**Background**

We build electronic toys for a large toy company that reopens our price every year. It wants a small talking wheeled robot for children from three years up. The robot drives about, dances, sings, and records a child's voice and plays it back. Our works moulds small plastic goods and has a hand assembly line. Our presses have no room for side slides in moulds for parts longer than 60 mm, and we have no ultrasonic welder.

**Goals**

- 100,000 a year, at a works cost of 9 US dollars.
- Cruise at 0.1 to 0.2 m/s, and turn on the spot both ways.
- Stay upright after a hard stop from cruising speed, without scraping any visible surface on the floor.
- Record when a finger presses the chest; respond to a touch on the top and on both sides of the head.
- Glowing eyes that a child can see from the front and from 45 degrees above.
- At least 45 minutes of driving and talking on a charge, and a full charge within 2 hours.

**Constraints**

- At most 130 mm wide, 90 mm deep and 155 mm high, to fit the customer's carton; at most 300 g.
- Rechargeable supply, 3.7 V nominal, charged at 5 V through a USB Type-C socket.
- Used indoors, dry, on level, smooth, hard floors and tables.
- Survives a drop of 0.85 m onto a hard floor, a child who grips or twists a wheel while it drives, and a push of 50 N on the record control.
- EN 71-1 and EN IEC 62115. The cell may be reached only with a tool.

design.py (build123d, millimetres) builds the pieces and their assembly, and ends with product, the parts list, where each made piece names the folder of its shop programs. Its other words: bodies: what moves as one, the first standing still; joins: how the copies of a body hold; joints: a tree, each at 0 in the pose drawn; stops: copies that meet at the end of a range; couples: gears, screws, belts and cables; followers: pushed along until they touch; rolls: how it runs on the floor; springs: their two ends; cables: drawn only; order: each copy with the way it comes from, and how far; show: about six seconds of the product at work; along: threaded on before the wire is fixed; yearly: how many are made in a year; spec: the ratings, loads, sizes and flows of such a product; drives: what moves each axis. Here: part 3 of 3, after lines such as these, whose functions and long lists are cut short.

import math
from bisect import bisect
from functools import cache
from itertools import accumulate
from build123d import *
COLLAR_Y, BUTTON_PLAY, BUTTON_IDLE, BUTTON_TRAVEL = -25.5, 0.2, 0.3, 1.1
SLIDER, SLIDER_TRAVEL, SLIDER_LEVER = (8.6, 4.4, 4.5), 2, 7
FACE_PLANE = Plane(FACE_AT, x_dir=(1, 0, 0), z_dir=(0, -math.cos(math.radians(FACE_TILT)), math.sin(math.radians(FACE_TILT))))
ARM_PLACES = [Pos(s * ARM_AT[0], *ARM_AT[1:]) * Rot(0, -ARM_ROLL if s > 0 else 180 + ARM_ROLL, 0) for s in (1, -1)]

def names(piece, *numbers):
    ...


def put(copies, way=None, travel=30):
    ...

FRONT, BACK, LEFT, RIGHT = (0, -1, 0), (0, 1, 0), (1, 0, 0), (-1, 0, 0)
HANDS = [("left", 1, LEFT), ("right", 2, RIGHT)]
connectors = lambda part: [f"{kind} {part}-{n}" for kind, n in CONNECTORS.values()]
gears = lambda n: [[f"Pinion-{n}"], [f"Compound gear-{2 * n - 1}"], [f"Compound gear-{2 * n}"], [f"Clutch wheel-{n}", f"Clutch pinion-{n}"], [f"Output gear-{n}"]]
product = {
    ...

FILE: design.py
    "order": [  # teeth, pins and axle bearings are greased before the covers go on; the grease is not drawn
        {"group": "drive unit", "steps": [put("Motor case-1"), *[step for hand, n, out in HANDS for step in (
            {"group": f"{hand} motor", "steps": [put([f"Motor-{n}", f"Motor shaft-{n}"]), put(f"Pinion-{n}", out), put(f"Motor capacitor-{n}", FRONT, 15)]}, put(f"@{hand} motor", out, 35),
            put(f"Gear case-{n}", out), put(names("Case screw", 2 * n - 1, 2 * n), out), put(names("Gear pin", 3 * n - 2, 3 * n - 1, 3 * n), out),
            *[put(gear, out) for stage in gears(n)[1:4] for gear in stage],
            {"group": f"{hand} axle", "steps": [put(f"Axle-{n}"), put(f"Output gear-{n}", -Vector(out))]}, put(f"@{hand} axle", out),
            put(f"Gear cover-{n}", out), put(names("Cover screw", 2 * n - 1, 2 * n), out))],
            *[step for hand, n, out in HANDS for step in (  # an anvil between the gear cases backs the axle's bare inner end, so the press loads no plastic
                {"group": f"{hand} wheel", "steps": [put(f"Hub-{n}"), put(f"Tyre-{n}", out, 15)]}, put(f"@{hand} wheel", out), put(f"Wheel cap-{n}", out))],
            put("Cell pad-1", BACK)]},
        {"group": "eyes", "steps": [put("Eye mask-1"), put(names("Eye lens", 1, 2), FRONT, 20)]},
        {"group": "face", "steps": [put("Front head shell-1"), put("Visor-1", FACE_PLANE.z_dir), put("@eyes", BACK), put("Eye board-1", BACK), put(names("Eye screw", 1, 2), BACK)]},
        {"group": "head", "steps": [
            put("Rear head shell-1"), put("Crown foil-1", (0, -1, -1)), put("Left ear foil-1", (-1, -1, 0)), put("Right ear foil-1", (1, -1, 0)),
            put([f"Speaker {part}-1" for part in ("basket", "cone", "gasket", "terminals")], FRONT, 50), put("Speaker clamp-1", FRONT, 50), put(names("Clamp screw", 1, 2), FRONT, 50), put("@face", FRONT, 40), put(names("Head screw", 1, 2, 3, 4), BACK, 60)]},
        *[{"group": f"{hand} arm", "steps": [put(f"Inner arm half-{n}"), put(f"Outer arm half-{n}", Plane(ARM_PLACES[n - 1]).x_dir, 15)]} for hand, n, out in HANDS],
        {"group": "main board", "steps": [put("Main board-1"), put(["Tact switch-1", "Tact plunger-1"], FRONT, 10), put(connectors("socket"), BACK, 10)]},
        {"group": "microphone", "steps": [put("Microphone boot-1"), put([f"Microphone {part}-1" for part in ("can", "cloth", "board", "terminals")], BACK, 10)]},
        {"group": "chest", "steps": [put("Chest panel-1"), put("Dot lens-1", BACK), put("@microphone", BACK), put("Record button-1", BACK)]},
        {"group": "rear board", "steps": [put("Rear board-1"), put(["Slide switch-1", "Slide lever-1"], BACK, 10), put("USB socket-1", BACK, 10)]},
        {"group": "follower", "steps": [put("Follower-1"), put("Follower pin-1", LEFT, 20)]},
        put("Rear body shell-1"),
        {"put": ["@follower"], "path": [[0, -4.4, 0], [0, -11, 10.5], [0, -45, 0]]},
        put("Follower hood-1", FRONT, 60), put(names("Hood screw", 1, 2), FRONT, 60),
        put("Cell pad-2", FRONT, 60), put("Cell-1", FRONT, 60), put("@rear board", FRONT, 60), put(names("Board screw", 3, 4), FRONT, 60),
        put("@drive unit", FRONT, 50), put("@head", FRONT, 40),
        {"group": "front", "steps": [
            put("Front body shell-1"), put("@chest", FRONT), put(names("Panel screw", 1, 2, 3, 4), BACK, 40), put("Button spring-1", BACK, 40),
            put("@main board", BACK, 40), put(names("Board screw", 1, 2), BACK),
            *[put(f"@{hand} arm", Plane(ARM_PLACES[n - 1]).x_dir, 20) for hand, n, out in HANDS],
            *[put(plug, BACK) for plug in connectors("plug")]]},  # the front lies on its face below the filled rear shell, floor to floor; the cell's plug goes in last
        put("@front", FRONT, 50), put(names("Shoulder screw", 1, 2), BACK, 70), put(names("Body screw", 1, 2), BACK, 70),
    ],
    "show": [
        {"move": {"slider": SLIDER_TRAVEL}, "seconds": 0.3}, {"light": True, "seconds": 0.4},
        {"move": {"button": BUTTON_TRAVEL}, "seconds": 0.2}, {"move": {"button": 0}, "seconds": 0.2},
        {"move": {"roll": 150}, "seconds": 1.6}, {"move": {"roll": 30}, "seconds": 1.3},
        *[{"move": {"roll": step}, "seconds": 0.5} for step in (70, 25, 45, 0)],
    ],
    "spec": {"size": [117, 81, 137], "grams": 272, "volts": 3.7},
}
